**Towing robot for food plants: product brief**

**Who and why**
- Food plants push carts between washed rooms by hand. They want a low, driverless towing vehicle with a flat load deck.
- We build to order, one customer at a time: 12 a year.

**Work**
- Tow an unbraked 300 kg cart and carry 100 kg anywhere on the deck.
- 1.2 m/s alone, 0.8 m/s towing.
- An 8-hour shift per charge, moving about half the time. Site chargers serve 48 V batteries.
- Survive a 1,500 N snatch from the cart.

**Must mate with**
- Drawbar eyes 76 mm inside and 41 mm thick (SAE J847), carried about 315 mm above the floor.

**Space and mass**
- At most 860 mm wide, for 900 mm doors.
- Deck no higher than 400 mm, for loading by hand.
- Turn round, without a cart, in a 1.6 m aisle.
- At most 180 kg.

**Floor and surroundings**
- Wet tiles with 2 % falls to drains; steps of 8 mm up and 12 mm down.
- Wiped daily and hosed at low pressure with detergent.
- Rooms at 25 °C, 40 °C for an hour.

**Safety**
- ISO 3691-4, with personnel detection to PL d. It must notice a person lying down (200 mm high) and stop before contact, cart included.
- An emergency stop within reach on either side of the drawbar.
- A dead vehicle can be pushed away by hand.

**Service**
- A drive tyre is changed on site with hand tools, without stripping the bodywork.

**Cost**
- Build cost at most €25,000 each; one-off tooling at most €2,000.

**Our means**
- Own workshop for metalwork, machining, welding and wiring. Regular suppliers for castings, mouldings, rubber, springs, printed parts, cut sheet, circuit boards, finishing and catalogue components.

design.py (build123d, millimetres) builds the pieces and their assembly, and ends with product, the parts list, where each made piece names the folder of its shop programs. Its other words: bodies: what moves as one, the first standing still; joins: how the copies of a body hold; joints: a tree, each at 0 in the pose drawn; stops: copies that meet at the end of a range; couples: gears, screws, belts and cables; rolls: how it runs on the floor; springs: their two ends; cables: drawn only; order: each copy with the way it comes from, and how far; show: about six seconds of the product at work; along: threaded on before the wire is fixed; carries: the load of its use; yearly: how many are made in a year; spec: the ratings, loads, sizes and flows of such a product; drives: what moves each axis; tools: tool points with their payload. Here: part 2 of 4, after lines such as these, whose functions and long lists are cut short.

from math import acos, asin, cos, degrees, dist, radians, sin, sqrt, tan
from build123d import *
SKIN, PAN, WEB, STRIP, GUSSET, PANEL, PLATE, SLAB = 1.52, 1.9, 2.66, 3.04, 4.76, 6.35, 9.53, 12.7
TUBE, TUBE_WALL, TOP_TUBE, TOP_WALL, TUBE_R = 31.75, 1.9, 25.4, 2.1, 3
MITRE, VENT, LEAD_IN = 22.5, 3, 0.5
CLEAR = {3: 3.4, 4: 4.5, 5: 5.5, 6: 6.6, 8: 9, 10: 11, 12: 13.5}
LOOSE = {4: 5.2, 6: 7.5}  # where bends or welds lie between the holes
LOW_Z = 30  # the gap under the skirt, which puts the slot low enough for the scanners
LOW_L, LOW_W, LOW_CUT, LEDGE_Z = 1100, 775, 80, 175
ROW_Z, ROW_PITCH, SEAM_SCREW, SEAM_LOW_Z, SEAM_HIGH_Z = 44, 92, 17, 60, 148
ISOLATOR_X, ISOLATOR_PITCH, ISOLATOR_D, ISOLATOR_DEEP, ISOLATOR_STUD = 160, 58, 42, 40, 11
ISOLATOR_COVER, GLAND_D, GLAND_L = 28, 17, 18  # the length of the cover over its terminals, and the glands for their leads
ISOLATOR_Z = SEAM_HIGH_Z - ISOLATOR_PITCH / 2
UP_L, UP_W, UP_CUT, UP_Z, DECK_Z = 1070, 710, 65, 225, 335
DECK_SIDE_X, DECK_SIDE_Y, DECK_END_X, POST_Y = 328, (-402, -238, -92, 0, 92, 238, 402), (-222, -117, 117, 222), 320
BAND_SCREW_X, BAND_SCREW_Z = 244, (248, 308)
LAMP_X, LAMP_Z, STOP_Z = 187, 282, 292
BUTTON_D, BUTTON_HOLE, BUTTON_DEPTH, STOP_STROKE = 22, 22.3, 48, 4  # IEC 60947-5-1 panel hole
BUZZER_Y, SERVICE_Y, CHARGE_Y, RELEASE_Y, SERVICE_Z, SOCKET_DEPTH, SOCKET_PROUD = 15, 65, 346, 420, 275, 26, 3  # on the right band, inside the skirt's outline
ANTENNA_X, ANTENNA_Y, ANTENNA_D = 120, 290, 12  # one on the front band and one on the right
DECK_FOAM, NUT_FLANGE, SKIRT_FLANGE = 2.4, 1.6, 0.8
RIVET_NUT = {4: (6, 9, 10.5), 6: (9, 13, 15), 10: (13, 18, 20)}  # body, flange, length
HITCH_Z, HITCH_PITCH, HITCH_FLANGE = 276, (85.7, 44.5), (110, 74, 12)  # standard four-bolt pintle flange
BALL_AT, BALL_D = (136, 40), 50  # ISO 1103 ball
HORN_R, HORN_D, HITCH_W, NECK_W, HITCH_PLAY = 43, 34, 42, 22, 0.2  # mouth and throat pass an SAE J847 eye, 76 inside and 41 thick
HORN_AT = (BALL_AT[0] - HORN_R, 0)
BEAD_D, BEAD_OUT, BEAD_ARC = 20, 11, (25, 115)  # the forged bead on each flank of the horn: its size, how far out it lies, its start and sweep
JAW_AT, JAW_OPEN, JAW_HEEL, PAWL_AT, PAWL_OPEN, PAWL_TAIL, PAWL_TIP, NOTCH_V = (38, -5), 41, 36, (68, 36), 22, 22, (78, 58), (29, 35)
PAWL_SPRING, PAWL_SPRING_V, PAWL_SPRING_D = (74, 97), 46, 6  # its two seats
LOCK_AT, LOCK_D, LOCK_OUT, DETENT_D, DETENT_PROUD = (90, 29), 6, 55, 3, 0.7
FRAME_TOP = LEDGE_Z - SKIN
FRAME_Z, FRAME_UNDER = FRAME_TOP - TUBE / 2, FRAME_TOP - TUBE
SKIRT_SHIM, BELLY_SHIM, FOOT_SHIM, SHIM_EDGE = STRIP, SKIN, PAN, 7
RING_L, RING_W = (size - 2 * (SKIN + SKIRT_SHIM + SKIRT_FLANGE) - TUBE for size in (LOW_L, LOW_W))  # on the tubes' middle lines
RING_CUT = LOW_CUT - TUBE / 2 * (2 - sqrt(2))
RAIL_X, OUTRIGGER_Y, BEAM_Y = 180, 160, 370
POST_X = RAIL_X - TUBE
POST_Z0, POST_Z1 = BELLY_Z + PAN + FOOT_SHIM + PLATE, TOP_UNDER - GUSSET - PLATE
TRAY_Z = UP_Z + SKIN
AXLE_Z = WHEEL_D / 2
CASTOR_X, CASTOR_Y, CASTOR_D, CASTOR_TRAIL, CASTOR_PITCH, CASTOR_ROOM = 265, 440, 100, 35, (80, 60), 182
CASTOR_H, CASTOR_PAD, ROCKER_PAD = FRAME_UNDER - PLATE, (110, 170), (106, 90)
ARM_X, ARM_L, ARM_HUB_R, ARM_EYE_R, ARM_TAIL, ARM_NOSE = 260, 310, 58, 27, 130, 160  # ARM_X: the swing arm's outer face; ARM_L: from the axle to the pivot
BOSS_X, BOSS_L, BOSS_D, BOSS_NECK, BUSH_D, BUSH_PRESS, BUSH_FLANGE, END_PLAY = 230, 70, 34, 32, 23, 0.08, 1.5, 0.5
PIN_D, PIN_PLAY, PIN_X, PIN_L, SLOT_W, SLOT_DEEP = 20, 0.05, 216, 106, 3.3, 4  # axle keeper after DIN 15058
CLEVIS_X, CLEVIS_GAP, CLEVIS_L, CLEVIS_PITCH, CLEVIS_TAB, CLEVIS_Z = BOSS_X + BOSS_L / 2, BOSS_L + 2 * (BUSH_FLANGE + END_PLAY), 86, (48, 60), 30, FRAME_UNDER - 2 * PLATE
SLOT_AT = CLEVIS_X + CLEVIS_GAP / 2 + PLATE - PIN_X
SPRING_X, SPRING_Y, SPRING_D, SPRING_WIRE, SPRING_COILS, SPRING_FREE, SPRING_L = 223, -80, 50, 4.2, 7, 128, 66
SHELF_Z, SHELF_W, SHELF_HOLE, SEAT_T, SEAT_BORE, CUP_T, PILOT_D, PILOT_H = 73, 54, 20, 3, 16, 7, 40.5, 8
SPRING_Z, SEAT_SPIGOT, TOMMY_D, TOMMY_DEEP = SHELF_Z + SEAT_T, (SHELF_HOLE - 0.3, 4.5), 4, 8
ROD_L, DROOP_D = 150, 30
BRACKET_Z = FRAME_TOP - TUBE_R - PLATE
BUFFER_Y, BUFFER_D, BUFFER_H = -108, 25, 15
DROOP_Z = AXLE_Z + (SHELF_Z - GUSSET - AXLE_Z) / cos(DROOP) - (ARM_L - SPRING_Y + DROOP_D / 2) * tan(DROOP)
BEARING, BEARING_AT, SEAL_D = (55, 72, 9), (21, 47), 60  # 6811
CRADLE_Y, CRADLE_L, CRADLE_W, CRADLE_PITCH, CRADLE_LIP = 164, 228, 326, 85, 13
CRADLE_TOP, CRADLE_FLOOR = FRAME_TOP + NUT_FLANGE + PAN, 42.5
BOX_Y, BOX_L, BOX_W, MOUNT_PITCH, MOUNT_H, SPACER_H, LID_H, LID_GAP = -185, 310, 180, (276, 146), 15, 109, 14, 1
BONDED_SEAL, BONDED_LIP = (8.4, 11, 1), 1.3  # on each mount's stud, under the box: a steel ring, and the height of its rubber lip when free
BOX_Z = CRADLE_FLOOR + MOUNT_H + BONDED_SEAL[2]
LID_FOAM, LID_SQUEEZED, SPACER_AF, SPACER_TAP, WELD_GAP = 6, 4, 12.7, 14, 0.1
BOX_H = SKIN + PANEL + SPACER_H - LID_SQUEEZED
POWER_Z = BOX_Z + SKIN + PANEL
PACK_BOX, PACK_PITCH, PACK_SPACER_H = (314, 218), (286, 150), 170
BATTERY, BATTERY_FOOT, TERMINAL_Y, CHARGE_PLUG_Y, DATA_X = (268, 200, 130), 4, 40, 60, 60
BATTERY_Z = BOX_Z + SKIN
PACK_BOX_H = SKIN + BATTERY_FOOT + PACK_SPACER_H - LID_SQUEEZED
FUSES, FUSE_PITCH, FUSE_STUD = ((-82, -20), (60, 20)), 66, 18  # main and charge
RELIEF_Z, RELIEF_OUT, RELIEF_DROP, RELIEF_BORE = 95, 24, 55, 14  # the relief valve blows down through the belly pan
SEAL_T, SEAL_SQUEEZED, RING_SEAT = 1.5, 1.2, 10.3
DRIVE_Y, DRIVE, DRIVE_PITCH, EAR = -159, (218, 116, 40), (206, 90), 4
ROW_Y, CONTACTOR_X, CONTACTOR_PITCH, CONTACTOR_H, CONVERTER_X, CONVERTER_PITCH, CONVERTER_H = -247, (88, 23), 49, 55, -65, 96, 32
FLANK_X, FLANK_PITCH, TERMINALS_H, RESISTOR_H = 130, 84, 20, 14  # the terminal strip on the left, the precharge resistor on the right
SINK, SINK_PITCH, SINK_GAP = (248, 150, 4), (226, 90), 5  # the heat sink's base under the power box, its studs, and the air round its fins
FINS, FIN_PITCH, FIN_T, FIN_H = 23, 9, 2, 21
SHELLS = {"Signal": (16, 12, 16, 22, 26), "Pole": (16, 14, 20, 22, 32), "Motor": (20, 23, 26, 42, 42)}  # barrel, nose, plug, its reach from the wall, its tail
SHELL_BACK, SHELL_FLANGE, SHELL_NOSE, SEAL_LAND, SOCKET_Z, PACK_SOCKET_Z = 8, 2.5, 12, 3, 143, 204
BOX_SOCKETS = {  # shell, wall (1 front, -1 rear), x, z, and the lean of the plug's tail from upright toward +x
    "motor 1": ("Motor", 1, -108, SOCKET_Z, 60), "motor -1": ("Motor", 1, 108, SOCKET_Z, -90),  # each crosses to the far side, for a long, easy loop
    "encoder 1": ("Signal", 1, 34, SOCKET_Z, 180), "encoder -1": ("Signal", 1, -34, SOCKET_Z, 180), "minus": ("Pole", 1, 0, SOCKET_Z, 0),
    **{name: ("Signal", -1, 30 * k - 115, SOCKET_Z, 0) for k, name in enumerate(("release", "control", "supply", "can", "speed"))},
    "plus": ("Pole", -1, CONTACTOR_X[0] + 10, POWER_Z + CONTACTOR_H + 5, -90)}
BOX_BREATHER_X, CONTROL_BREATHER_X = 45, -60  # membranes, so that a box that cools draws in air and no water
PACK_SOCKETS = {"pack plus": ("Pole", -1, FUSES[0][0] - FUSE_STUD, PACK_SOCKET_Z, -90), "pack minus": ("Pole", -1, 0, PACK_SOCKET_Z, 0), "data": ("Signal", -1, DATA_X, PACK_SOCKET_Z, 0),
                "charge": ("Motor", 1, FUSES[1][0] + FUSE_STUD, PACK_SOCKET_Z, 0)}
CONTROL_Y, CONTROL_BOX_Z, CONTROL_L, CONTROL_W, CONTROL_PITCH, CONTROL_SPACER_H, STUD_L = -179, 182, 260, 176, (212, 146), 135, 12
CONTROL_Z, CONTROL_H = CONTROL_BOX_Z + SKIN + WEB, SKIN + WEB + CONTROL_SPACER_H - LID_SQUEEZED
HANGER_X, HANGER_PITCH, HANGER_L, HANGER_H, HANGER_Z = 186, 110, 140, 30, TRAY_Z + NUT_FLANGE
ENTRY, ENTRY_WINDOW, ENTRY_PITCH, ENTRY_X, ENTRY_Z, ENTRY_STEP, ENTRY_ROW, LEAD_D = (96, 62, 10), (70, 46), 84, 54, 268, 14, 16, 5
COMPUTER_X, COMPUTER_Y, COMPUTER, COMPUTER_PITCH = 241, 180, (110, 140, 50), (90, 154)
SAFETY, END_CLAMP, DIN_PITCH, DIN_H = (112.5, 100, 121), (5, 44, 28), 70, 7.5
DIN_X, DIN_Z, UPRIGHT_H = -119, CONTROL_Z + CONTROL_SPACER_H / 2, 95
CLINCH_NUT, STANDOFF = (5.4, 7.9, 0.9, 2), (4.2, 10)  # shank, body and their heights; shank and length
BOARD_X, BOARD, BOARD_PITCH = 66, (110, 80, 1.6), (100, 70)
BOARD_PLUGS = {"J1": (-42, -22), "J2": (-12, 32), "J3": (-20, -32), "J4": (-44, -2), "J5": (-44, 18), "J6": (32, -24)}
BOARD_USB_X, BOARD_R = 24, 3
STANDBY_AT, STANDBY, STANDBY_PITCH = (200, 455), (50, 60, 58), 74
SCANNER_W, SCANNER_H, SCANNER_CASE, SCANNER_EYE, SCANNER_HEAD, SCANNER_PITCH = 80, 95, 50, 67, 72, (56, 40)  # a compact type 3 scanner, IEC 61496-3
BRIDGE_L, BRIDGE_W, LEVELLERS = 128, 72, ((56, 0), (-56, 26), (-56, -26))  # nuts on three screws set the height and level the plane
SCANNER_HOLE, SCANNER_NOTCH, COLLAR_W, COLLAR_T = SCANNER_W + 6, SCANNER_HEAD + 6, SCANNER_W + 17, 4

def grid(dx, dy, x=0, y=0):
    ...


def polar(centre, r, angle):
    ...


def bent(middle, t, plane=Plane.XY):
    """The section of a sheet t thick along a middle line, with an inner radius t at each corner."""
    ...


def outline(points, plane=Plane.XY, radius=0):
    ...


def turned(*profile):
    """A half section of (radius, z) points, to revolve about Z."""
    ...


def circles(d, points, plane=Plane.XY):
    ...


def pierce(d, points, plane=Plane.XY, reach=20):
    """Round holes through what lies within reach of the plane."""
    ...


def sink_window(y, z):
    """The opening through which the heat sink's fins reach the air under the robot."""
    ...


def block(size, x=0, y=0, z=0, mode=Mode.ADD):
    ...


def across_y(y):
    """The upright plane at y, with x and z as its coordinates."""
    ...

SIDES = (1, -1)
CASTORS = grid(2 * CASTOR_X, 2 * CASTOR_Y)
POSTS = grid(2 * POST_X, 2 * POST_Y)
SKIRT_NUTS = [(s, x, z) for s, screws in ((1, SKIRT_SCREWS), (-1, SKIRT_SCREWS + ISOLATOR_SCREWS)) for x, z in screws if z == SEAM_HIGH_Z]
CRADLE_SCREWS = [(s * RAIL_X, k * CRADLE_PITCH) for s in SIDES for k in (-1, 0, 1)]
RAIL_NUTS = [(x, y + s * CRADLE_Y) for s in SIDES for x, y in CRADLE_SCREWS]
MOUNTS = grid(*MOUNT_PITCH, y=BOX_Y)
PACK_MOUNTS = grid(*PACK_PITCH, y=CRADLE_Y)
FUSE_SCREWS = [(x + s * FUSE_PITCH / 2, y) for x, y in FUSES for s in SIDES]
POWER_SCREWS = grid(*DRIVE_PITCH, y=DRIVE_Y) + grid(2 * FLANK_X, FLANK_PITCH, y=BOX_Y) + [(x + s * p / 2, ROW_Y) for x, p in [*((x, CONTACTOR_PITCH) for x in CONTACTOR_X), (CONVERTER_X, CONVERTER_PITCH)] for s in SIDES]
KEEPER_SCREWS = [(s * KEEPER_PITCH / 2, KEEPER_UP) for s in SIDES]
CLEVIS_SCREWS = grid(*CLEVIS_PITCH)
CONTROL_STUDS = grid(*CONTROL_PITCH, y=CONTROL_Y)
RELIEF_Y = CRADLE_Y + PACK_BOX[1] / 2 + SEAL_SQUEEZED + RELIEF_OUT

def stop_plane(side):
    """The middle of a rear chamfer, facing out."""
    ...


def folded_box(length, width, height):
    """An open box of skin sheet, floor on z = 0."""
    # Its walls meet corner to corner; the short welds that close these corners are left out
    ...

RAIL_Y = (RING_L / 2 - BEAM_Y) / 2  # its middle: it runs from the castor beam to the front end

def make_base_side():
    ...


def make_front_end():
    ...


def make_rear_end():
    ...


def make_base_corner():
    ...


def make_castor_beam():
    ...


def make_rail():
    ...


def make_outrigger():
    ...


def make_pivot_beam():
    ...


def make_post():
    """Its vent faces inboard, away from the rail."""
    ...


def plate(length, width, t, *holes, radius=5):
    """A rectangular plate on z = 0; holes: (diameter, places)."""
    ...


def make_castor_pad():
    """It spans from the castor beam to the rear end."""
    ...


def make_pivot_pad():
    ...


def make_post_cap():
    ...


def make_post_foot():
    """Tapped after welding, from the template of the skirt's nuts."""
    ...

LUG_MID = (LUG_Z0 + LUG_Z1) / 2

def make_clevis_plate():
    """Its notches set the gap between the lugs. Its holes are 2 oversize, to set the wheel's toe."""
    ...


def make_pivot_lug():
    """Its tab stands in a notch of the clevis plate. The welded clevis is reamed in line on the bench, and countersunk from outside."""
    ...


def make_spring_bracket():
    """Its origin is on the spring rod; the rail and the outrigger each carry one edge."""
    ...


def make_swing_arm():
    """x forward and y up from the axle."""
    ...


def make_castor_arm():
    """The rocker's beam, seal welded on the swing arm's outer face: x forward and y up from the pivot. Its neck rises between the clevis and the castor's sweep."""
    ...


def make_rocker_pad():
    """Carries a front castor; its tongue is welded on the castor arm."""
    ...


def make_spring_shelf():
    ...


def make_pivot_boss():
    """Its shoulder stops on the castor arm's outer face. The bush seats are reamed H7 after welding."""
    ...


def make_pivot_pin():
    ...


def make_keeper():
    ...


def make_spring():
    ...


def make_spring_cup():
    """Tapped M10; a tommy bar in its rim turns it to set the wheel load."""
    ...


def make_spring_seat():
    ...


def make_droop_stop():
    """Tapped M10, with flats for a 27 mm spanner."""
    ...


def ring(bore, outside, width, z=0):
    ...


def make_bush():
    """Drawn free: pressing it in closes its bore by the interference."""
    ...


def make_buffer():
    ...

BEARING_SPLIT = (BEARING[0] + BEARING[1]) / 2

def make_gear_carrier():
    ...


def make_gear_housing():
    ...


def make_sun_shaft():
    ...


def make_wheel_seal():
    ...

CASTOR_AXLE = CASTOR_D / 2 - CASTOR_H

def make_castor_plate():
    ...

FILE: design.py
def make_castor_fork():
    with BuildPart() as fork:
        revolve(turned((8.05, -10.05), (38, -10.05), (38, -17), (35, -20), (8.05, -20)))
        for x in (21, -24):
            with BuildSketch(Plane.YZ.offset(x)):
                Polygon((25, -16), (-27, -16), (-CASTOR_TRAIL - 13, CASTOR_AXLE + 2), (-CASTOR_TRAIL + 10, CASTOR_AXLE - 8), align=None)
                with Locations((-CASTOR_TRAIL, CASTOR_AXLE)):
                    Circle(14)
            extrude(amount=3, dir=(1, 0, 0))
            with BuildSketch(Plane.YZ.offset(x + 3 if x > 0 else x - 6)):
                with Locations((-CASTOR_TRAIL, CASTOR_AXLE)):
                    RegularPolygon(6.5, 6, major_radius=False)
            extrude(amount=6)
        extrude(circles(11.95, [(-CASTOR_TRAIL, CASTOR_AXLE)], Plane.YZ), amount=22, both=True)
    return fork.part


def make_castor_wheel():
    half = [(6, 20.8), (16, 20.8), (18, 8), (36, 8), (38, 16), (CASTOR_D / 2, 16)]
    with BuildPart() as wheel:
        revolve(turned(*half, *[(r, -z) for r, z in half[::-1]]))
        fillet(wheel.edges().filter_by(GeomType.CIRCLE).group_by(SortBy.RADIUS)[-1], 5)
    return wheel.part


# ---------------------------------------------------------------- hitch: a bought forging, drawn with u along +y
def rivet(at, d, head, gap=0):
    """A pin through the jaw, with a domed head on each side."""
    extrude(circles(d, [at], Plane.YZ), amount=HITCH_W / 2 + 1, both=True)
    for s in SIDES:
        x = HITCH_W / 2 + gap
        with BuildSketch(Plane((0, *at)), mode=Mode.PRIVATE) as dome:
            with BuildLine():
                Polyline((s * (x + 3.5), 0), (s * x, 0), (s * x, head / 2), (s * (x + 1), head / 2))
                TangentArc((s * (x + 3.5), 0), (s * (x + 1), head / 2), tangent=(0, 1))
            make_face()
        revolve(Plane((0, *at)) * dome.sketch_local, axis=Axis((0, *at), (1, 0, 0)))


def on_tail(v, r=PAWL_TAIL):
    """The point at height v of an arc behind the pawl's pivot."""
    return (PAWL_AT[0] - sqrt(r ** 2 - (v - PAWL_AT[1]) ** 2), v)


def make_hitch_body():
    """The notch on its neck is struck about the pawl's pivot, so that a load on the jaw can't lift the pawl."""
    (ball_u, ball_v), (floor, crest), notch = BALL_AT, NOTCH_V, PAWL_TAIL + HITCH_PLAY
    with BuildPart() as body:
        with BuildSketch(Plane.XY.offset(HORN_AT[1])):
            with Locations((0, HORN_AT[0] - HORN_R)):
                Circle(HORN_D / 2)
        revolve(axis=Axis((0, *HORN_AT), (1, 0, 0)), revolution_arc=180)
        start, sweep = BEAD_ARC
        for s in SIDES:
            tips = [(s * BEAD_OUT, *polar(HORN_AT, HORN_R, 180 + angle)) for angle in (start, start + sweep)]
            with BuildSketch(Plane(tips[0], z_dir=(0, sin(radians(start)), -cos(radians(start))))):
                Circle(BEAD_D / 2 - 0.3)
            revolve(axis=Axis((0, *HORN_AT), (1, 0, 0)), revolution_arc=sweep)
            with Locations(*tips):
                Sphere(BEAD_D / 2)
        extrude(outline([(20, -19), (45, -19), (67, 6), (20, 6)], Plane.YZ), amount=HORN_D, both=True, mode=Mode.SUBTRACT)  # room for the jaw's cheeks
        with BuildSketch(Plane.YZ):
            with BuildLine():
                Polyline((6, 14), (6, -34), (46, -46), (80, -53), (62, -12), (65, 2), (62, 14), (52, floor), on_tail(floor, notch))
                RadiusArc(on_tail(floor, notch), on_tail(crest, notch), notch)
                RadiusArc(on_tail(crest, notch), (6, 14), -40)
            make_face()
        extrude(amount=NECK_W / 2, both=True)
        with BuildSketch(Plane.XZ.offset(-ball_u)):
            with Locations((0, ball_v)):
                Circle(BALL_D / 2)
            Polygon((0, -8), (20, -8), (23, -5), (23, 1), (16, 5), (14.5, 9), (14.5, ball_v), (0, ball_v), align=None)
            with Locations((0, -10)):
                Rectangle(BALL_D, ball_v + 33, align=(Align.MIN, Align.MIN), mode=Mode.INTERSECT)
        revolve(axis=Axis((0, ball_u, 0), (0, 0, 1)))
        with BuildPart() as flange:
            with BuildSketch(Plane.XZ):
                RectangleRounded(*HITCH_FLANGE[:2], 12)
            extrude(amount=-HITCH_FLANGE[2])
            fillet(flange.faces().sort_by(Axis.Y)[-1].edges(), 2)
        rivet(JAW_AT, 10, 17, HITCH_PLAY)
        pierce(13, grid(*HITCH_PITCH), Plane.XZ)
    return body.part


def make_hitch_jaw():
    """Two cheeks and a nose that closes on the ball. Open, its heel meets the flange."""
    heel = polar(JAW_AT, JAW_HEEL, degrees(acos((HITCH_FLANGE[2] - JAW_AT[0]) / JAW_HEEL)) - JAW_OPEN)
    stop = PAWL_AT[0] + (Vector(PAWL_TIP) - Vector(PAWL_AT)).rotate(Axis.Z, -PAWL_OPEN).X  # where the lifted pawl's tip meets the nose
    with BuildPart() as jaw:
        with BuildSketch(Plane.YZ) as side:
            Polygon(polar(JAW_AT, 12, -40), (74, 20), (94, 21), (108, 28), (118, 44), (122, 60), (80, 60), (72, 50), (60, 46), (52, 36), heel, polar(JAW_AT, 12, 168), align=None)
            fillet(side.vertices().group_by(Axis.Y)[-1].sort_by(Axis.X)[-1], 9)
            with Locations(JAW_AT):
                Circle(12)
        extrude(amount=HITCH_W / 2, both=True)
        with Locations((0, *BALL_AT)):
            Sphere(BALL_D / 2 + 0.05, mode=Mode.SUBTRACT)
        slot = [(20, -20), (99, -20), (99, 38), (stop, 40), (stop, 54), (80, 58.5), (80, 62), (20, 62)]
        extrude(outline(slot, Plane.YZ), amount=NECK_W / 2 + HITCH_PLAY, both=True, mode=Mode.SUBTRACT)
        pierce(PAWL_SPRING_D + 1.5, [(0, PAWL_SPRING_V)], across_y(stop), PAWL_SPRING[1] - stop)
        rivet(PAWL_AT, 8, 14)
        pierce(10.1, [JAW_AT], Plane.YZ, HITCH_W)
        pierce(LOCK_D + 0.1, [LOCK_AT], Plane.YZ, HITCH_W)
    return jaw.part


def make_hitch_pawl():
    """Rides in the jaw. Its spring holds its tail in the body's notch, and the lock pin passes through its nose."""
    floor, seat = NOTCH_V[0], PAWL_SPRING[0]
    with BuildPart() as pawl:
        with BuildSketch(Plane.YZ):
            with BuildLine():
                Polyline(on_tail(floor), (66, floor), (88, 24), (92, 34), (seat, 41), (seat, 52), PAWL_TIP, (58, PAWL_TIP[1]), (43, 51), on_tail(42))
                RadiusArc(on_tail(floor), on_tail(42), PAWL_TAIL)
            make_face()
            with Locations(PAWL_AT):
                Circle(7.5)
            with Locations(LOCK_AT):
                Circle(6)
        extrude(amount=NECK_W / 2, both=True)
        with BuildSketch(Plane.YZ):
            with Locations((45, 50)):
                SlotOverall(12, 7)
        extrude(amount=35, both=True)  # finger wings
        pierce(8.1, [PAWL_AT], Plane.YZ)
        pierce(LOCK_D + 0.1, [LOCK_AT], Plane.YZ)
    return pawl.part


def make_pawl_spring():
    """Wire 0.8, 30 long when free: it presses with 15 N as fitted."""
    return ring(PAWL_SPRING_D - 1.6, PAWL_SPRING_D, PAWL_SPRING[1] - PAWL_SPRING[0])


DETENT_AT = (0, (LOCK_D - DETENT_D) / 2 + DETENT_PROUD, -HITCH_W / 2 - DETENT_D / 2)  # in the pin, just past the far cheek


def make_hitch_pin():
    x, r = HITCH_W / 2, LOCK_D / 2
    with BuildPart() as pin:
        revolve(turned((0, -x - 6), (r - 0.5, -x - 6), (r, -x - 5), (r, x), (4, x), (4, x + 3), (6, x + 4), (6, x + 7), (0, x + 7)))
        pierce(DETENT_D + 0.05, [(0, DETENT_AT[2])], across_y(r), DETENT_D)
    return pin.part


def make_detent_ball():
    with BuildPart() as ball:
        Sphere(DETENT_D / 2)
    return ball.part


# ---------------------------------------------------------------- panel fittings: z = 0 is the panel's outer face
def barrel(depth):
    """The threaded barrel of a 22 mm fitting and its plug, as the start of a half section."""
    return [(0, -depth), (7, -depth), (7, 8 - depth), (BUTTON_D / 2, 8 - depth), (BUTTON_D / 2, 0)]


def make_stop_body():
    with BuildPart() as body:
        revolve(turned(*barrel(BUTTON_DEPTH), (19, 0), (19, 3), (17.5, 4), (17.5, 8), (6.05, 8), (6.05, 4), (8, 4), (8, -STOP_STROKE), (0, -STOP_STROKE)))
    return body.part


def make_stop_button():
    with BuildPart() as button:
        revolve(turned((0, 1), (7.8, 1), (7.8, 4), (6, 4), (6, 8 + STOP_STROKE), (13.5, 8 + STOP_STROKE), (13.5, 22), (0, 22)))
        fillet(button.edges().filter_by(GeomType.CIRCLE).sort_by(Axis.Z)[-1], 5)
    return button.part


def make_lamp_body():
    with BuildPart() as body:
        revolve(turned(*barrel(BUTTON_DEPTH), (14.5, 0), (14.5, 9), (0, 9)))
    return body.part


def make_lamp_lens():
    with BuildPart() as lens:
        revolve(turned((0, 9), (14, 9), (14, 17), (0, 17)))
        fillet(lens.edges().sort_by(Axis.Z)[-1], 3)
    return lens.part


def make_release_body():
    with BuildPart() as body:
        revolve(turned(*barrel(BUTTON_DEPTH), (14.5, 0), (14.5, 6), (5.05, 6), (5.05, 2), (8, 2), (8, -2), (0, -2)))
    return body.part


def make_release_key():
    with BuildPart() as key:
        revolve(turned((0, -1.9), (7.8, -1.9), (7.8, 1.9), (5, 1.9), (5, 7), (0, 7)))
        with BuildSketch(Plane.YZ):
            with Locations((0, 15.5)):
                RectangleRounded(22, 18, 5)
        extrude(amount=1.5, both=True)
    return key.part


def make_panel_socket():
    with BuildPart() as socket:
        revolve(turned(*barrel(SOCKET_DEPTH), (15, 0), (15, 2), (14, SOCKET_PROUD), (0, SOCKET_PROUD)))
    return socket.part


def make_buzzer():
    with BuildPart() as buzzer:
        revolve(turned(*barrel(SOCKET_DEPTH), (15, 0), (15, 2), (14, SOCKET_PROUD), (4, SOCKET_PROUD), (4, -2), (0, -2)))
    return buzzer.part


def make_antenna():
    with BuildPart() as antenna:
        revolve(turned((0, -14), (ANTENNA_D / 2, -14), (ANTENNA_D / 2, 0), (19, 0), (18, 10), (13, 15), (0, 15)))
    return antenna.part


def make_isolator_body():
    corners = grid(ISOLATOR_PITCH, ISOLATOR_PITCH)
    with BuildPart() as body:
        with BuildSketch() as flange:
            Rectangle(ISOLATOR_PITCH + 4, ISOLATOR_PITCH + 4)
            Circle(34)
            with Locations(*corners):
                Circle(7)
        extrude(amount=8)
        revolve(turned((0, -ISOLATOR_DEEP), (ISOLATOR_D / 2, -ISOLATOR_DEEP), (ISOLATOR_D / 2, 0), (30, 0), (30, 15), (0, 15)))
        revolve(turned((0, 2), (8, 2), (8, 6), (5.05, 6), (5.05, 15), (0, 15)), mode=Mode.SUBTRACT)
        extrude(circles(8, [(0, s * ISOLATOR_STUD) for s in SIDES], Plane.XY.offset(-ISOLATOR_DEEP)), amount=-12)  # M8 studs
        pierce(CLEAR[4], corners)
    return body.part


def make_isolator_cover():
    """Closes on the back of the body, over both terminals. Its gasket and its screws are inside it."""
    back, r, studs = -ISOLATOR_DEEP, ISOLATOR_D / 2, [(0, s * ISOLATOR_STUD) for s in SIDES]
    end = back - ISOLATOR_COVER
    with BuildPart() as cover:
        revolve(turned((0, end), (r, end), (r, back), (r - 2.5, back), (r - 2.5, end + 3), (0, end + 3)))
        extrude(circles(GLAND_D, studs, Plane.XY.offset(end)), amount=-GLAND_L)
        pierce(7.4, studs, Plane.XY.offset(end))
    return cover.part


def make_isolator_knob():
    with BuildPart() as knob:
        with BuildSketch(Plane.XY.offset(15.1)):
            Circle(28)
            with PolarLocations(38, 8):
                Circle(12, mode=Mode.SUBTRACT)
        extrude(amount=13)
        chamfer(knob.faces().sort_by(Axis.Z)[-1].edges(), 1.5)
        revolve(turned((0, 2.5), (7.8, 2.5), (7.8, 5.9), (5, 5.9), (5, 16), (0, 16)))
    return knob.part


# ---------------------------------------------------------------- battery, power box and controls
def make_cradle():
    """Hangs between the rails; the floor's upper face is z = 0."""
    x, z, top = (CRADLE_W - PAN) / 2, -PAN / 2, CRADLE_TOP - CRADLE_FLOOR - PAN / 2
    y, edge = (CRADLE_L - PAN) / 2, RAIL_X + 12
    with BuildPart() as cradle:
        extrude(bent([(-edge, top), (-x, top), (-x, z), (x, z), (x, top), (edge, top)], PAN, Plane.XZ), amount=CRADLE_L / 2 - 2 * PAN, both=True)
        extrude(bent([(-y, CRADLE_LIP), (-y, z), (y, z), (y, CRADLE_LIP)], PAN, Plane.YZ), amount=CRADLE_W / 2 - 2 * PAN, both=True)
        pierce(LOOSE[6], CRADLE_SCREWS, Plane.XY.offset(top))
        pierce(CLEAR[6], [(x, y + CRADLE_Y) for x, y in MOUNTS] + grid(*PACK_PITCH))
        extrude(sink_window(BOX_Y + CRADLE_Y, z), amount=PAN, both=True, mode=Mode.SUBTRACT)
    return cradle.part


BATTERY_PLUS_X = FUSES[0][0] + FUSE_STUD


def make_battery():
    with BuildPart() as battery:
        block(BATTERY)
        fillet(battery.edges().filter_by(Axis.Z), 8)
        add(plate(PACK_PITCH[0] + 16, BATTERY[1], BATTERY_FOOT, (CLEAR[6], grid(*PACK_PITCH)), radius=8))
        top = Plane.XY.offset(BATTERY[2])
        extrude(circles(12, [(0, -TERMINAL_Y), (BATTERY_PLUS_X, TERMINAL_Y)], top), amount=22)  # terminals
        block((24, 20, 24), y=CHARGE_PLUG_Y, z=BATTERY[2])  # charge terminals
        block((16, 14, 22), DATA_X, -CHARGE_PLUG_Y, BATTERY[2])  # data socket
        pierce(4, FUSE_SCREWS, top, 8)
        for s in SIDES:
            block((22, 40, 20), x=s * 110, y=60, z=BATTERY[2] - 20, mode=Mode.SUBTRACT)  # finger grips
    return battery.part


def sealed_box(length, width, height, floor_z, mounts=None, sockets=()):
    """Floor and long walls in one U; two end plates are welded in all round."""
    y = (width - SKIN) / 2
    with BuildPart() as box:
        extrude(bent([(-y, height), (-y, SKIN / 2), (y, SKIN / 2), (y, height)], SKIN, Plane.YZ), amount=length / 2, both=True)
        if mounts:
            pierce(CLEAR[6], grid(*mounts))
        for shell, wall, x, z, lean in sockets:
            pierce(SHELLS[shell][0] + 0.3, [(x, z - floor_z)], across_y(wall * width / 2))
    return box.part


def box_end(width, height):
    """y = 0 is the underside of the box."""
    x, low = width / 2 - SKIN - WELD_GAP, SKIN + WELD_GAP
    with BuildPart() as end:
        with BuildSketch() as shape:
            Polygon((-x, low), (x, low), (x, height), (-x, height), align=None)
            fillet(shape.vertices().group_by(Axis.Y)[0], SKIN)
        extrude(amount=SKIN)
    return end.part


def lid(length, width, screws):
    with BuildPart() as cover:
        add(folded_box(length + 2 * (2 * SKIN + LID_GAP), width + 2 * (2 * SKIN + LID_GAP), LID_H))
        pierce(CLEAR[6], grid(*screws))
    return cover.part


def lid_gasket(length, width):
    with BuildPart() as gasket:
        with BuildSketch():
            RectangleRounded(length + 2 * LID_GAP, width + 2 * LID_GAP, 2)
            RectangleRounded(length - 11, width - 11, 3, mode=Mode.SUBTRACT)
        extrude(amount=LID_FOAM)
    return gasket.part


def make_battery_box():
    return sealed_box(*PACK_BOX, PACK_BOX_H, BOX_Z, PACK_PITCH, [*PACK_SOCKETS.values(), ("Motor", 1, 0, RELIEF_Z, 180)])


def make_battery_box_end():
    return box_end(PACK_BOX[1], PACK_BOX_H)


def make_battery_lid():
    return lid(*PACK_BOX, PACK_PITCH)


def make_battery_gasket():
    return lid_gasket(*PACK_BOX)


def footed(size, foot, holes, t=EAR):
    """A bought unit: a case on a foot plate with M4 clearance holes."""
    with BuildPart() as unit:
        block(size)
        fillet(unit.edges().filter_by(Axis.Z), 3)
        with BuildSketch():
            RectangleRounded(*foot, 3)
        extrude(amount=t)
        pierce(CLEAR[4], holes)
    return unit.part


def make_fuse_holder():
    with BuildPart() as holder:
        add(footed((54, 24, 14), (FUSE_PITCH + 12, 24), [(s * FUSE_PITCH / 2, 0) for s in SIDES], 3))
        extrude(circles(10, [(s * FUSE_STUD, 0) for s in SIDES]), amount=24)
        block((20, 12, 20))
    return holder.part


def make_power_box():
    return sealed_box(BOX_L, BOX_W, BOX_H, BOX_Z, MOUNT_PITCH, [*BOX_SOCKETS.values(), ("Signal", -1, BOX_BREATHER_X, SOCKET_Z, 0)])


def make_power_box_end():
    return box_end(BOX_W, BOX_H)


def make_box_lid():
    return lid(BOX_L, BOX_W, MOUNT_PITCH)


def make_lid_gasket():
    return lid_gasket(BOX_L, BOX_W)


def make_power_plate():
    return plate(BOX_L - 8, BOX_W - 8, PANEL, (CLEAR[6], grid(*MOUNT_PITCH)), (4, [(x, y - BOX_Y) for x, y in POWER_SCREWS]))


def make_heat_sink():
    """z = 0 is its back, which is bedded on the power box's floor in heat-conducting, neutral-cure silicone. Inside, plate, drive and converter lie on thermal paste."""
    with BuildPart() as sink:
        block(SINK)
        with BuildSketch(Plane.XY.offset(SINK[2])):
            with GridLocations(FIN_PITCH, 0, FINS, 1):
                Rectangle(FIN_T, SINK[1])
        extrude(amount=FIN_H)
        pierce(LOOSE[6], grid(*SINK_PITCH))
    return sink.part


def make_rubber_mount():
    with BuildPart() as mount:
        revolve(turned((3, 0), (10, 0), (10, MOUNT_H), (3, MOUNT_H), (3, MOUNT_H + 18), (0, MOUNT_H + 18), (0, 8), (3, 8)))
    return mount.part


def make_mount_seal_lip():
    """Squeezed by a quarter between the mount's top plate and the box, as far as its ring allows."""
    return ring(6, BONDED_SEAL[0], BONDED_LIP, (BONDED_SEAL[2] - BONDED_LIP) / 2)


def spacer(height):
    """Hexagon bar, tapped M6 at both ends. The lid seats on its top, over an O-ring in the countersink."""
    with BuildPart(mode=Mode.PRIVATE) as tapped:
        revolve(turned((0, 0), (3, 0), (3, SPACER_TAP), (2.5, SPACER_TAP), (2.5, SPACER_TAP + 3), (0, SPACER_TAP + 4.5)))
    with BuildPart() as bar:
        add(hexagon(SPACER_AF, height))
        with Locations(at(), down(0, 0, height)):
            add(tapped.part, mode=Mode.SUBTRACT)
        revolve(turned((0, height), (RING_SEAT / 2, height), (0, height - RING_SEAT / 2)), mode=Mode.SUBTRACT)
    return bar.part


def make_o_ring(bore):
    with BuildPart() as seal:
        Torus((bore + SEAL_T) / 2, SEAL_T / 2)
    return seal.part


def make_lid_spacer():
    return spacer(SPACER_H)


def make_battery_spacer():
    return spacer(PACK_SPACER_H)


def make_control_spacer():
    return spacer(CONTROL_SPACER_H)


DRIVE_PLUGS = {  # x, y in the robot
    **{f"motor {s}": (-s * 88, -150) for s in SIDES}, **{f"encoder {s}": (s * 34, -138) for s in SIDES},
    "minus": (0, -200), "plus": (CONTACTOR_X[1] - 10, -200),
    "can": (-38, -205), "speed": (-18, -205), "release": (-88, -192), "torque off": (-70, -181), "brake supply": (-52, -170), "logic supply": (-68, -160)}
PLUG_H = 8


def make_servo_drive():
    with BuildPart() as drive:
        add(footed((DRIVE[0] - 24, *DRIVE[1:]), DRIVE[:2], grid(*DRIVE_PITCH)))
        for x, y in DRIVE_PLUGS.values():
            block((12, 16, PLUG_H), x, y - DRIVE_Y, DRIVE[2])
    return drive.part


def make_contactor():
    with BuildPart() as contactor:
        add(footed((30, 30, 10), (CONTACTOR_PITCH + 9, 16), [(s * CONTACTOR_PITCH / 2, 0) for s in SIDES]))
        extrude(circles(38, [(0, 0)]), amount=CONTACTOR_H - PLUG_H)
        extrude(circles(8, [(10, 0), (-10, 0)]), amount=CONTACTOR_H)  # main studs
        block((8, 14, 14), 6, 21, 26)  # socket of the coil and the auxiliary contacts
    return contactor.part


def make_converter():
    with BuildPart() as converter:
        add(footed((CONVERTER_PITCH - 14, 46, CONVERTER_H), (CONVERTER_PITCH + 10, 46), [(s * CONVERTER_PITCH / 2, 0) for s in SIDES]))
        block((12, 42, 4), 28, 0, CONVERTER_H)  # 48 V in
        block((30, 36, 4), -25, 2, CONVERTER_H)  # 24 V out
    return converter.part


def flank_unit(height):
    return footed((22, FLANK_PITCH - 14, height), (22, FLANK_PITCH + 12), [(0, s * FLANK_PITCH / 2) for s in SIDES])


def make_socket(shell):
    """z = 0 is the underside of its flange. Its pins and its key are inside it."""
    barrel, nose = SHELLS[shell][:2]
    with BuildPart() as socket:
        revolve(turned((0, -SHELL_BACK), (barrel / 2, -SHELL_BACK), (barrel / 2, 0), (nose / 2, 0), (nose / 2, SHELL_NOSE - LEAD_IN), (nose / 2 - LEAD_IN, SHELL_NOSE), (0, SHELL_NOSE)))
        add(hexagon(barrel + 2 * SEAL_LAND, SHELL_FLANGE))
    return socket.part


def make_socket_seal(shell):
    return ring(SHELLS[shell][0], SHELLS[shell][0] + 2 * SEAL_LAND, SEAL_T)


def make_socket_nut(shell):
    return make_nut(SHELLS[shell][0], SHELLS[shell][0] + 4, 5)


def make_plug(shell):
    """Angled, with its tail along +y; its coupling ring screws on the socket's nose."""
    barrel, nose, d, reach, tail = SHELLS[shell]
    with BuildPart() as plug:
        revolve(turned((nose / 2, 5), (d / 2, 5), (d / 2, reach + d / 2 - 2), (d / 2 - 2, reach + d / 2), (0, reach + d / 2), (0, SHELL_NOSE), (nose / 2, SHELL_NOSE)))
        extrude(circles(d - 4, [(0, reach)], Plane.XZ), amount=-tail)
    return plug.part


def make_relief_valve():
    barrel = SHELLS["Motor"][0]
    with BuildPart() as valve:
        extrude(circles(barrel, [(0, 0)], Plane.XY.offset(-SHELL_BACK)), amount=SHELL_BACK)
        extrude(circles(28, [(0, 0)]), amount=RELIEF_OUT + 14)
        extrude(circles(RELIEF_BORE + 4, [(0, RELIEF_OUT)], Plane.XZ), amount=RELIEF_DROP)
        extrude(circles(RELIEF_BORE, [(0, RELIEF_OUT)], Plane.XZ), amount=RELIEF_DROP, mode=Mode.SUBTRACT)
        pierce(RELIEF_BORE, [(0, 0)], reach=SHELL_BACK)  # up to the valve's disc
    return valve.part


def make_breather():
    barrel = SHELLS["Signal"][0]
    with BuildPart() as breather:
        revolve(turned((4, -SHELL_BACK), (barrel / 2, -SHELL_BACK), (barrel / 2, 5), (10, 5), (10, 9), (9, 10), (0, 10), (0, 1), (4, 1)))  # bored up to the membrane, which lies under a cap
        add(hexagon(barrel + 2 * SEAL_LAND, SHELL_FLANGE))
    return breather.part


DIN_SCREWS = [(s * DIN_PITCH / 2, 0) for s in SIDES]
BOARD_SCREWS = grid(*BOARD_PITCH, BOARD_X, CONTROL_Y)
ENTRY_SCREWS = [(s * ENTRY_PITCH / 2, 0) for s in SIDES]
LOWER, MIDDLE, UPPER = (ENTRY_Z + k * ENTRY_ROW for k in (-1, 0, 1))
ENTRIES = {  # the control box's rear (-1) and front (1) wall: each lead's column and row
    -1: {"J1": (-2, LOWER), "J5": (-1, LOWER), "J4": (1, LOWER), "speed": (-1, MIDDLE), "left stop": (0, MIDDLE), "right stop": (2, MIDDLE), "control": (-1, UPPER), "rear scanner": (2, UPPER)},
    1: {"J2": (0, LOWER), "usb": (2, LOWER), "network": (-1, MIDDLE), "J6": (2, MIDDLE), "front scanner": (0, UPPER)}}
SAFETY_PORTS = {  # on its front: y from the box's middle, and height
    "speed": (-45, MIDDLE), "left stop": (-22.5, MIDDLE), "right stop": (0, MIDDLE), "network": (45, MIDDLE),
    "control": (-45, UPPER), "rear scanner": (-22.5, UPPER), "front scanner": (22.5, UPPER), "supply": (BOARD_PLUGS["J3"][1], 220)}
COMPUTER_PORTS = {"network": (-33, -1, 260), "power": (-11, -1, 260), "usb": (11, -1, 260), "service": (33, -1, 260), "battery": (-26, -1, 240), "can": (0, -1, 240), "rear scanner": (26, -1, 240),
                  "front antenna": (-26, 1, 260), "side antenna": (26, 1, 260), "front scanner": (0, 1, 240)}

def make_control_box():
    with BuildPart() as box:
        add(sealed_box(CONTROL_L, CONTROL_W, CONTROL_H, CONTROL_BOX_Z, sockets=[("Signal", 1, CONTROL_BREATHER_X, ENTRY_Z, 0)]))
        with BuildSketch(Plane.XZ):  # a cable entry in each long wall
            with Locations((ENTRY_X, ENTRY_Z - CONTROL_BOX_Z)):
                RectangleRounded(*ENTRY_WINDOW, 3)
                with Locations(*ENTRY_SCREWS):
                    Circle(CLEAR[4] / 2)
        extrude(amount=CONTROL_W, both=True, mode=Mode.SUBTRACT)
    return box.part


def make_control_box_end():
    return box_end(CONTROL_W, CONTROL_H)


def make_control_ear():
    """An angle welded on an end of the control box; its foot lies on two rivet nuts in the tray."""
    x, z = (CONTROL_L + WEB) / 2, WEB / 2
    with BuildPart() as ear:
        extrude(bent([(x, HANGER_H), (x, z), (HANGER_X + 12, z)], WEB, Plane.XZ), amount=HANGER_L / 2, both=True)
        pierce(LOOSE[6], [(HANGER_X, s * HANGER_PITCH / 2) for s in SIDES])
    return ear.part


def make_weld_stud():
    with BuildPart() as stud:
        revolve(turned(*shank(6, STUD_L), (0, 0)))
    return stud.part


def make_control_lid():
    return lid(CONTROL_L, CONTROL_W, CONTROL_PITCH)


def make_control_gasket():
    return lid_gasket(CONTROL_L, CONTROL_W)


def make_cable_entry(end):
    """A split frame that closes round leads which already have their plugs."""
    return plate(*ENTRY, (CLEAR[4], ENTRY_SCREWS), (LEAD_D + 0.2, [(-end * k * ENTRY_STEP, z - ENTRY_Z) for k, z in ENTRIES[end].values()]))


def make_entry_gasket():
    with BuildPart() as gasket:
        add(plate(*ENTRY[:2], SEAL_T, (CLEAR[4], ENTRY_SCREWS)))
        with BuildSketch():
            RectangleRounded(*ENTRY_WINDOW, 3)
        extrude(amount=SEAL_T, mode=Mode.SUBTRACT)
    return gasket.part


def make_control_plate():
    """Fitted out on the bench: its foot carries the I/O board, its upright the rail of the safety controller."""
    x, z = DIN_X - WEB / 2, WEB / 2
    with BuildPart() as chassis:
        extrude(bent([(x, UPRIGHT_H), (x, z), (CONTROL_L / 2 - 4, z)], WEB, Plane.XZ), amount=CONTROL_W / 2 - 4, both=True)
        pierce(LOOSE[6], grid(*CONTROL_PITCH))
        pierce(STANDOFF[0], grid(*BOARD_PITCH, BOARD_X))
        pierce(CLINCH_NUT[0], [(y, DIN_Z - CONTROL_Z + WEB) for y, z in DIN_SCREWS], Plane.YZ.offset(DIN_X))
    return chassis.part


def make_computer():
    with BuildPart() as computer:
        add(footed(COMPUTER, (COMPUTER[0], COMPUTER_PITCH[1] + 12), grid(*COMPUTER_PITCH)))
        with Locations((0, 0, COMPUTER[2])):
            with GridLocations(10, 0, 10, 1):
                Box(5, COMPUTER[1], 16, mode=Mode.SUBTRACT)  # cooling fins
        for x, end, z in COMPUTER_PORTS.values():
            extrude(circles(12, [(x, z - TRAY_Z)], across_y(end * COMPUTER[1] / 2)), amount=PLUG_H, both=True)
    return computer.part


def make_standby_pack():
    return footed(STANDBY, (STANDBY[0], STANDBY_PITCH + 12), [(0, s * STANDBY_PITCH / 2) for s in SIDES])


def make_din_rail():
    """Top-hat rail 35 x 7.5, EN 60715."""
    half = [(12.5, 1), (12.5, DIN_H), (17.5, DIN_H), (17.5, DIN_H - 1), (13.5, DIN_H - 1), (13.5, 0)]
    with BuildPart() as rail:
        extrude(outline(half + [(-y, z) for y, z in half[::-1]], Plane.YZ), amount=SAFETY[0] / 2 + END_CLAMP[0] + 1, both=True)
        pierce(CLEAR[4], DIN_SCREWS)
    return rail.part


def rail_unit(size):
    """A case that snaps on the top-hat rail."""
    with BuildPart() as unit:
        block(size, z=DIN_H)
        for s in SIDES:
            extrude(outline([(s * y, z) for y, z in ((17.6, DIN_H), (17.6, DIN_H - 1.05), (16.9, DIN_H - 1.05), (18.5, 3), (19.5, 3), (19.5, DIN_H))], Plane.YZ), amount=size[0] / 2, both=True)
    return unit.part


def make_safety_controller():
    with BuildPart() as safety:
        add(rail_unit(SAFETY))
        for y, z in SAFETY_PORTS.values():
            block((12, 12, PLUG_H), y, z - DIN_Z, DIN_H + SAFETY[2])
    return safety.part


def make_io_board():
    return plate(*BOARD, (3.2, grid(*BOARD_PITCH)), radius=BOARD_R)


def make_clinch_nut():
    neck, body, sunk, height = CLINCH_NUT
    with BuildPart() as nut:
        revolve(turned((2, -sunk), (neck / 2, -sunk), (neck / 2, 0), (body / 2, 0), (body / 2, height), (2, height)))
    return nut.part


SCANNER_PLUG = (13, SCANNER_W / 2 + 12, -11)  # aside, out, from its foot


def make_scanner():
    """Head down; z = 0 is its foot, and its plugs point along +y."""
    with BuildPart() as scanner:
        with BuildSketch():
            RectangleRounded(SCANNER_W, SCANNER_W, 8)
        extrude(amount=-SCANNER_CASE)
        r, tip = SCANNER_HEAD / 2, -SCANNER_H
        revolve(turned((0, -SCANNER_CASE), (r, -SCANNER_CASE), (r, -SCANNER_CASE - 5), (r - 4, tip + 10), (r - 4, tip + 3), (r - 7, tip), (0, tip)))  # window and cap
        extrude(circles(14, [(s * SCANNER_PLUG[0], SCANNER_PLUG[2]) for s in SIDES], Plane.XZ), amount=-SCANNER_PLUG[1])
        pierce(4, grid(*SCANNER_PITCH), reach=7)
    return scanner.part


def make_scanner_bridge():
    return plate(BRIDGE_L, BRIDGE_W, STRIP, (6, LEVELLERS), (CLEAR[4], grid(*SCANNER_PITCH)))


def make_scanner_collar():
    """Sponge, stuck on the tray; it hugs the scanner and lets it be levelled."""
    with BuildPart() as collar:
        with BuildSketch():
            RectangleRounded(COLLAR_W, COLLAR_W, 14)
            RectangleRounded(SCANNER_W - 1, SCANNER_W - 1, 8, mode=Mode.SUBTRACT)
        extrude(amount=COLLAR_T)
    return collar.part


CLIP_REACH, CLIP_UP = 16, 5.5


def make_cable_clip():
    with BuildPart() as clip:
        with BuildSketch(Plane.XZ):
            with Locations((CLIP_REACH, CLIP_UP)):
                Circle(CLIP_UP)
            Polygon((-7, 0), (CLIP_REACH, 0), (CLIP_REACH, 2), (-7, 2), align=None)
            with Locations((CLIP_REACH, CLIP_UP)):
                Circle(4, mode=Mode.SUBTRACT)
        extrude(amount=6.5, both=True)
        pierce(CLEAR[6], [(0, 0)])
    return clip.part


def make_cable_holder():
    with BuildPart() as holder:
        with BuildSketch(Plane.XZ):
            with Locations((0, 9.5)):
                RectangleRounded(34, 19, 2)
                RectangleRounded(32, 17, 1, mode=Mode.SUBTRACT)
        extrude(amount=7, both=True)
    return holder.part


# ---------------------------------------------------------------- standard fasteners
PITCH = {3: 0.5, 4: 0.7, 5: 0.8, 6: 1, 8: 1.25, 10: 1.5, 12: 1.75, 16: 1.5, 20: 1.5, 22: 1}
BUTTON_HEAD = {3: (5.7, 1.65, 2), 4: (7.6, 2.2, 2.5), 5: (9.5, 2.75, 3), 6: (10.5, 3.3, 4), 8: (14, 4.4, 5), 10: (17.5, 5.5, 6)}
CAP_HEAD = {4: (7, 3), 5: (8.5, 4), 6: (10, 5), 8: (13, 6)}
WASHER_8 = (8.4, 16, 1.6)
NUT_5 = (5, 8, 4.7)
LOCKNUT = {4: (7, 3.2, 5), 5: (8, 4.7, 6.2), 6: (10, 5.2, 7)}


def hexagon(across, height, z=0):
    with BuildPart() as prism:
        with BuildSketch(Plane.XY.offset(z)):
            RegularPolygon(across / 2, 6, major_radius=False)
        extrude(amount=height)
    return prism.part


def shank(d, length):
    c = min(0.6, 0.12 * d)
    return [(0, -length), (d / 2 - c, -length), (d / 2, c - length), (d / 2, 0)]


def make_button_screw(d, length):
    head, h, key = BUTTON_HEAD[d]
    with BuildPart() as screw:
        with BuildSketch(Plane.XZ):
            with BuildLine():
                Polyline((0.2 * head + 0.9, h), (0, h), *shank(d, length), (head / 2, 0), (head / 2, 0.15 * h))
                RadiusArc((head / 2, 0.15 * h), (0.2 * head + 0.9, h), -0.6 * head)
            make_face()
        revolve()
        add(hexagon(key, h, 0.4 * h), mode=Mode.SUBTRACT)
    return screw.part


def make_cap_screw(d, length):
    head, key = CAP_HEAD[d]
    with BuildPart() as screw:
        revolve(turned(*shank(d, length), (head / 2, 0), (head / 2, 0.9 * d), (head / 2 - 0.1 * d, d), (0, d)))
        add(hexagon(key, d, 0.45 * d), mode=Mode.SUBTRACT)
    return screw.part


def make_hitch_bolt():
    with BuildPart() as bolt:
        revolve(turned(*shank(12, 30), (0, 0)))
        add(hexagon(18, 7.5))
    return bolt.part


def make_nut(d, across, height):
    with BuildPart() as nut:
        add(hexagon(across, height))
        pierce(d, [(0, 0)])
    return nut.part


def make_locknut(d):
    across, h, top = LOCKNUT[d]
    with BuildPart() as nut:
        add(hexagon(across, h))
        revolve(turned((0, h), (0.47 * across, h), (0.4 * across, top), (0, top)))
        pierce(d, [(0, 0)])
    return nut.part


def make_rivet_nut(d, head=NUT_FLANGE):  # the bulge that setting raises behind the wall is left out
    body, flange, length = RIVET_NUT[d]
    with BuildPart() as nut:
        revolve(turned((d / 2, -length), (body / 2, -length), (body / 2, 0), (flange / 2, 0), (flange / 2, head), (d / 2, head)))
    return nut.part


def make_spring_rod():
    with BuildPart() as rod:
        revolve(turned(*shank(10, ROD_L), (0, 0)))
    return rod.part


# ---------------------------------------------------------------- places
def at(x=0, y=0, z=0, turn=0):
    return Location((x, y, z), (0, 0, turn))


def down(x, y, z):
    return Location((x, y, z), (180, 0, 0))


def sideways(s, x, y, z):
    """On side s (1 right, -1 left); the piece's z points outboard, or inboard for x < 0, and its y up."""
    return Location(Plane((s * abs(x), y, z), x_dir=(0, s if x > 0 else -s, 0), z_dir=(s if x > 0 else -s, 0, 0)))


def upright(x, y, z):
    """A flat piece with its x forward and its y up, standing from x toward +x."""
    return Location(Plane((x, y, z), x_dir=(0, 1, 0), z_dir=(1, 0, 0)))


def endways(s, x, y, z):
    """The piece's z points forward (s = 1) or aft (s = -1), and its y up."""
    return Location(Plane((x, y, z), x_dir=(-s, 0, 0), z_dir=(0, s, 0)))


def hub(s, out=0, x=0, y=0):
    return sideways(s, ARM_X + out, 0, AXLE_Z) * Pos(x, y)


def hub_inboard(s, out, x, y):
    return hub(s, out, x, y) * Rot(180, 0, 0)


def corner_places(length, width, cut, z):
    return [at(x, y, z, turn) for (x, y), turn in zip(grid(width - cut, length - cut), (-45, -135, 45, 135))]


def port_places(shell):
    return [place for kind, place in PORTS.values() if kind == shell]


QUARTERS = [(s, end) for s in SIDES for end in SIDES]  # front right, rear right, front left, rear left
HITCH = at(0, -UP_L / 2, HITCH_Z, 180)
PORTS = {name: (shell, endways(wall, x, y + wall * (width / 2 + SEAL_SQUEEZED), z) * Rot(0, 0, wall * lean))
         for sockets, y, width in ((BOX_SOCKETS, BOX_Y, BOX_W), (PACK_SOCKETS, CRADLE_Y, PACK_BOX[1])) for name, (shell, wall, x, z, lean) in sockets.items()}
RELIEF = endways(1, 0, RELIEF_Y - RELIEF_OUT, RELIEF_Z)
PACK_LID_Z = BATTERY_Z + BATTERY_FOOT + PACK_SPACER_H + SKIN
LID_Z, CONTROL_LID_Z = POWER_Z + SPACER_H + SKIN, CONTROL_Z + CONTROL_SPACER_H + SKIN
LID_SCREWS = [at(x, y, z) for screws, z in ((MOUNTS, LID_Z), (PACK_MOUNTS, PACK_LID_Z), (CONTROL_STUDS, CONTROL_LID_Z)) for x, y in screws]
MOUNT_TOPS = [at(x, y, CRADLE_FLOOR + MOUNT_H) for x, y in MOUNTS + PACK_MOUNTS]
CONTROL_WALLS = [endways(wall, ENTRY_X, CONTROL_Y + wall * CONTROL_W / 2, ENTRY_Z) for wall in SIDES]
BREATHERS = [endways(-1, BOX_BREATHER_X, BOX_Y - BOX_W / 2 - SEAL_SQUEEZED, SOCKET_Z), endways(1, CONTROL_BREATHER_X, CONTROL_Y + CONTROL_W / 2 + SEAL_SQUEEZED, ENTRY_Z)]
DIN = upright(DIN_X, CONTROL_Y, DIN_Z)
BOARD_Z = CONTROL_Z - WEB + STANDOFF[1]
CLIPS = [(x, y) for x, y in RAIL_NUTS if x < 0 and y < 0]
PLAIN_NUTS = [p for p in RAIL_NUTS if p not in CLIPS]
LANE_X, LANE_Y, POST_HOLDER_Z = 331, 390, (266, 248)
HOLDERS = [at(LANE_X, y, TRAY_Z) for y in (-240, -60, 120, 260)] + [at(x, end * LANE_Y, TRAY_Z, 90) for end in SIDES for x in (-110, 110)]
POST_HOLDERS = [endways(end, POST_X, end * (POST_Y + TUBE / 2), z) * Rot(0, 0, 90) for end, z in zip(SIDES, POST_HOLDER_Z)]
SHIMS = [endways(end, s * BAND_SCREW_X, end * (UP_L / 2 - SKIN - STRIP), LUG_MID) for s, end in QUARTERS]
SKIRT_SHIMS = [endways(-s, 0, end * (LOW_L / 2 - SKIN) + (s - end) * SKIRT_SHIM / 2, SEAM_HIGH_Z) for s, end in QUARTERS]
STOPS = [Location(stop_plane(s)) for s in SIDES]
LAMPS = [endways(-1, s * LAMP_X, -UP_L / 2, LAMP_Z) for s in SIDES]
BUZZER, SERVICE, CHARGE, RELEASE = FITTINGS = [sideways(1, UP_W / 2, y, SERVICE_Z) for y in (BUZZER_Y, SERVICE_Y, CHARGE_Y, RELEASE_Y)]
ANTENNAS = [endways(1, ANTENNA_X, UP_L / 2, SERVICE_Z), sideways(1, UP_W / 2, ANTENNA_Y, SERVICE_Z)]
ISOLATOR = endways(-1, ISOLATOR_X, -LOW_L / 2, ISOLATOR_Z)
LOCK = HITCH * upright(0, *LOCK_AT)
BEHIND = Pos(0, 0, -SKIN) * Rot(180, 0, 0)  # a nut on the back of a panel
UNDER_SEAL = Pos(0, 0, -SEAL_SQUEEZED)

if __name__ == "__main__":
    def copies(piece, places):
        return [place * piece for place in places]

    assembly = Compound(children=[
        *copies(make_base_side(), [Location(Plane((s * RING_W / 2, end * (RING_L / 2 - RING_CUT + OUTRIGGER_Y) / 2, FRAME_Z), (0, -end, 0), (0, 0, s * end))) for s, end in QUARTERS]),  # Base side
        at(0, RING_L / 2, FRAME_Z) * make_front_end(),  # Front end-1
        at(0, -RING_L / 2, FRAME_Z, 180) * make_rear_end(),  # Rear end-1
        *copies(make_base_corner(), corner_places(RING_L, RING_W, RING_CUT, FRAME_Z)),  # Base corner
        at(0, -BEAM_Y, FRAME_Z) * make_castor_beam(),  # Castor beam-1
        *copies(make_rail(), [at(s * RAIL_X, RAIL_Y, FRAME_Z, 90) for s in SIDES]),  # Rail
        *copies(make_outrigger(), [Location(Plane((s * (RAIL_X + TUBE / 2 + RING_W / 2) / 2, end * OUTRIGGER_Y, FRAME_Z), (s, 0, 0), (0, 0, -s * end))) for s, end in QUARTERS]),  # Outrigger
        *copies(make_pivot_beam(), [Location((s * (RAIL_X + RING_W / 2) / 2, ARM_L, FRAME_Z), (-90, 0, 0)) for s in SIDES]),  # Pivot beam
        *copies(make_post(), [Location((x, y, (POST_Z0 + POST_Z1) / 2), (0, 90 if x > 0 else -90, 0)) for x, y in POSTS]),  # Post
        *copies(make_post_cap(), [at(x, y, POST_Z1) for x, y in POSTS]),  # Post cap
        *copies(make_post_foot(), [at(x, y, POST_Z0 - PLATE) for x, y in POSTS]),  # Post foot
        *copies(make_castor_pad(), [at(s * CASTOR_X, -CASTOR_Y, CASTOR_H) for s in SIDES]),  # Castor pad
        *copies(make_pivot_pad(), [at(s * CLEVIS_X, ARM_L, FRAME_UNDER - PLATE) for s in SIDES]),  # Pivot pad
        *copies(make_spring_bracket(), [at(SPRING_X, SPRING_Y, BRACKET_Z), Location((-SPRING_X, SPRING_Y, BRACKET_Z + PLATE), (0, 180, 0))]),  # Spring bracket
        *copies(make_rivet_nut(6), [at(x, y, FRAME_TOP) for x, y in RAIL_NUTS]),  # Rail nut
        *copies(make_rivet_nut(4, SKIRT_FLANGE), [endways(s, x, s * (RING_L + TUBE) / 2, z) for s, x, z in SKIRT_NUTS]),  # Skirt nut
        # castors
        *copies(make_castor_plate(), [at(x, y, CASTOR_H) for x, y in CASTORS]),  # Castor plate
        *copies(make_castor_fork(), [at(x, y, CASTOR_H) for x, y in CASTORS]),  # Castor fork
        *copies(make_castor_wheel(), [upright(x, y - CASTOR_TRAIL, CASTOR_D / 2) for x, y in CASTORS]),  # Castor wheel
        *copies(make_cap_screw(8, 12), [down(*p, CASTOR_H - 4) for c in CASTORS for p in grid(*CASTOR_PITCH, *c)]),  # Castor screw
        # suspension
        *copies(make_clevis_plate(), [at(s * CLEVIS_X, ARM_L, CLEVIS_Z) for s in SIDES]),  # Clevis plate
        *copies(make_pivot_lug(), [sideways(s, out * CLEVIS_X + CLEVIS_GAP / 2, ARM_L, AXLE_Z) for out in SIDES for s in SIDES]),  # Pivot lug
        *copies(ring(*WASHER_8), [down(s * CLEVIS_X + x, ARM_L + y, CLEVIS_Z) for x, y in CLEVIS_SCREWS for s in SIDES]),  # Clevis washer
        *copies(make_cap_screw(8, 20), [down(s * CLEVIS_X + x, ARM_L + y, CLEVIS_Z - WASHER_8[2]) for x, y in CLEVIS_SCREWS for s in SIDES]),  # Clevis screw
        *copies(make_castor_arm(), [upright(x, ARM_L, AXLE_Z) for x in (ARM_X, -ARM_X - SLAB)]),  # Castor arm
        *copies(make_rocker_pad(), [at(s * CASTOR_X, CASTOR_Y, CASTOR_H) for s in SIDES]),  # Rocker pad
        *copies(make_swing_arm(), [upright(x, 0, AXLE_Z) for x in (ARM_X - PLATE, -ARM_X)]),  # Swing arm
        *copies(make_pivot_boss(), [sideways(s, BOSS_X, ARM_L, AXLE_Z) for s in SIDES]),  # Pivot boss
        *copies(make_spring_shelf(), [at(s * SPRING_X, SPRING_Y, SHELF_Z - GUSSET, 90 - 90 * s) for s in SIDES]),  # Spring shelf
        *copies(make_bush(), [sideways(s, x, ARM_L, AXLE_Z) for x in (BOSS_X, -BOSS_X - BOSS_L) for s in SIDES]),  # Bush
        *copies(make_pivot_pin(), [sideways(s, PIN_X, ARM_L, AXLE_Z) for s in SIDES]),  # Pivot pin
        *copies(make_keeper(), [sideways(s, PIN_X + SLOT_AT, ARM_L, AXLE_Z) for s in SIDES]),  # Keeper
        *copies(make_cap_screw(5, 12), [sideways(s, PIN_X + SLOT_AT + STRIP, ARM_L + y, AXLE_Z + z) for y, z in KEEPER_SCREWS for s in SIDES]),  # Keeper screw
        *copies(make_spring_rod(), [at(s * SPRING_X, SPRING_Y, LOW_Z + ROD_L) for s in SIDES]),  # Spring rod
        *copies(make_nut(10, 16, 5), [at(s * SPRING_X, SPRING_Y, z) for z in (BRACKET_Z + PLATE, SPRING_Z + SPRING_L + CUP_T, DROOP_Z - PLATE - 5) for s in SIDES]),  # Jam nut
        *copies(make_spring_cup(), [at(s * SPRING_X, SPRING_Y, SPRING_Z + SPRING_L) for s in SIDES]),  # Spring cup
        *copies(make_spring(), [at(s * SPRING_X, SPRING_Y, SPRING_Z) for s in SIDES]),  # Spring
        *copies(make_spring_seat(), [at(s * SPRING_X, SPRING_Y, SHELF_Z) for s in SIDES]),  # Spring seat
        *copies(make_droop_stop(), [down(s * SPRING_X, SPRING_Y, DROOP_Z) for s in SIDES]),  # Droop stop
        *copies(make_buffer(), [at(s * (ARM_X - PLATE / 2), BUFFER_Y, BRACKET_Z) for s in SIDES]),  # Bump buffer
        # drives
        *copies(make_gear_carrier(), [hub(s) for s in SIDES]),  # Gear carrier
        *copies(make_gear_housing(), [hub(s) for s in SIDES]),  # Gear housing
        *copies(make_sun_shaft(), [hub(s) for s in SIDES]),  # Sun shaft
        *copies(ring(BEARING[0], BEARING_SPLIT - 0.1, BEARING[2]), [hub(s, z) for z in BEARING_AT for s in SIDES]),  # Wheel bearing inner ring
        *copies(ring(BEARING_SPLIT, *BEARING[1:]), [hub(s, z) for z in BEARING_AT for s in SIDES]),  # Wheel bearing outer ring
        *copies(make_wheel_seal(), [hub(s) for s in SIDES]),  # Wheel seal
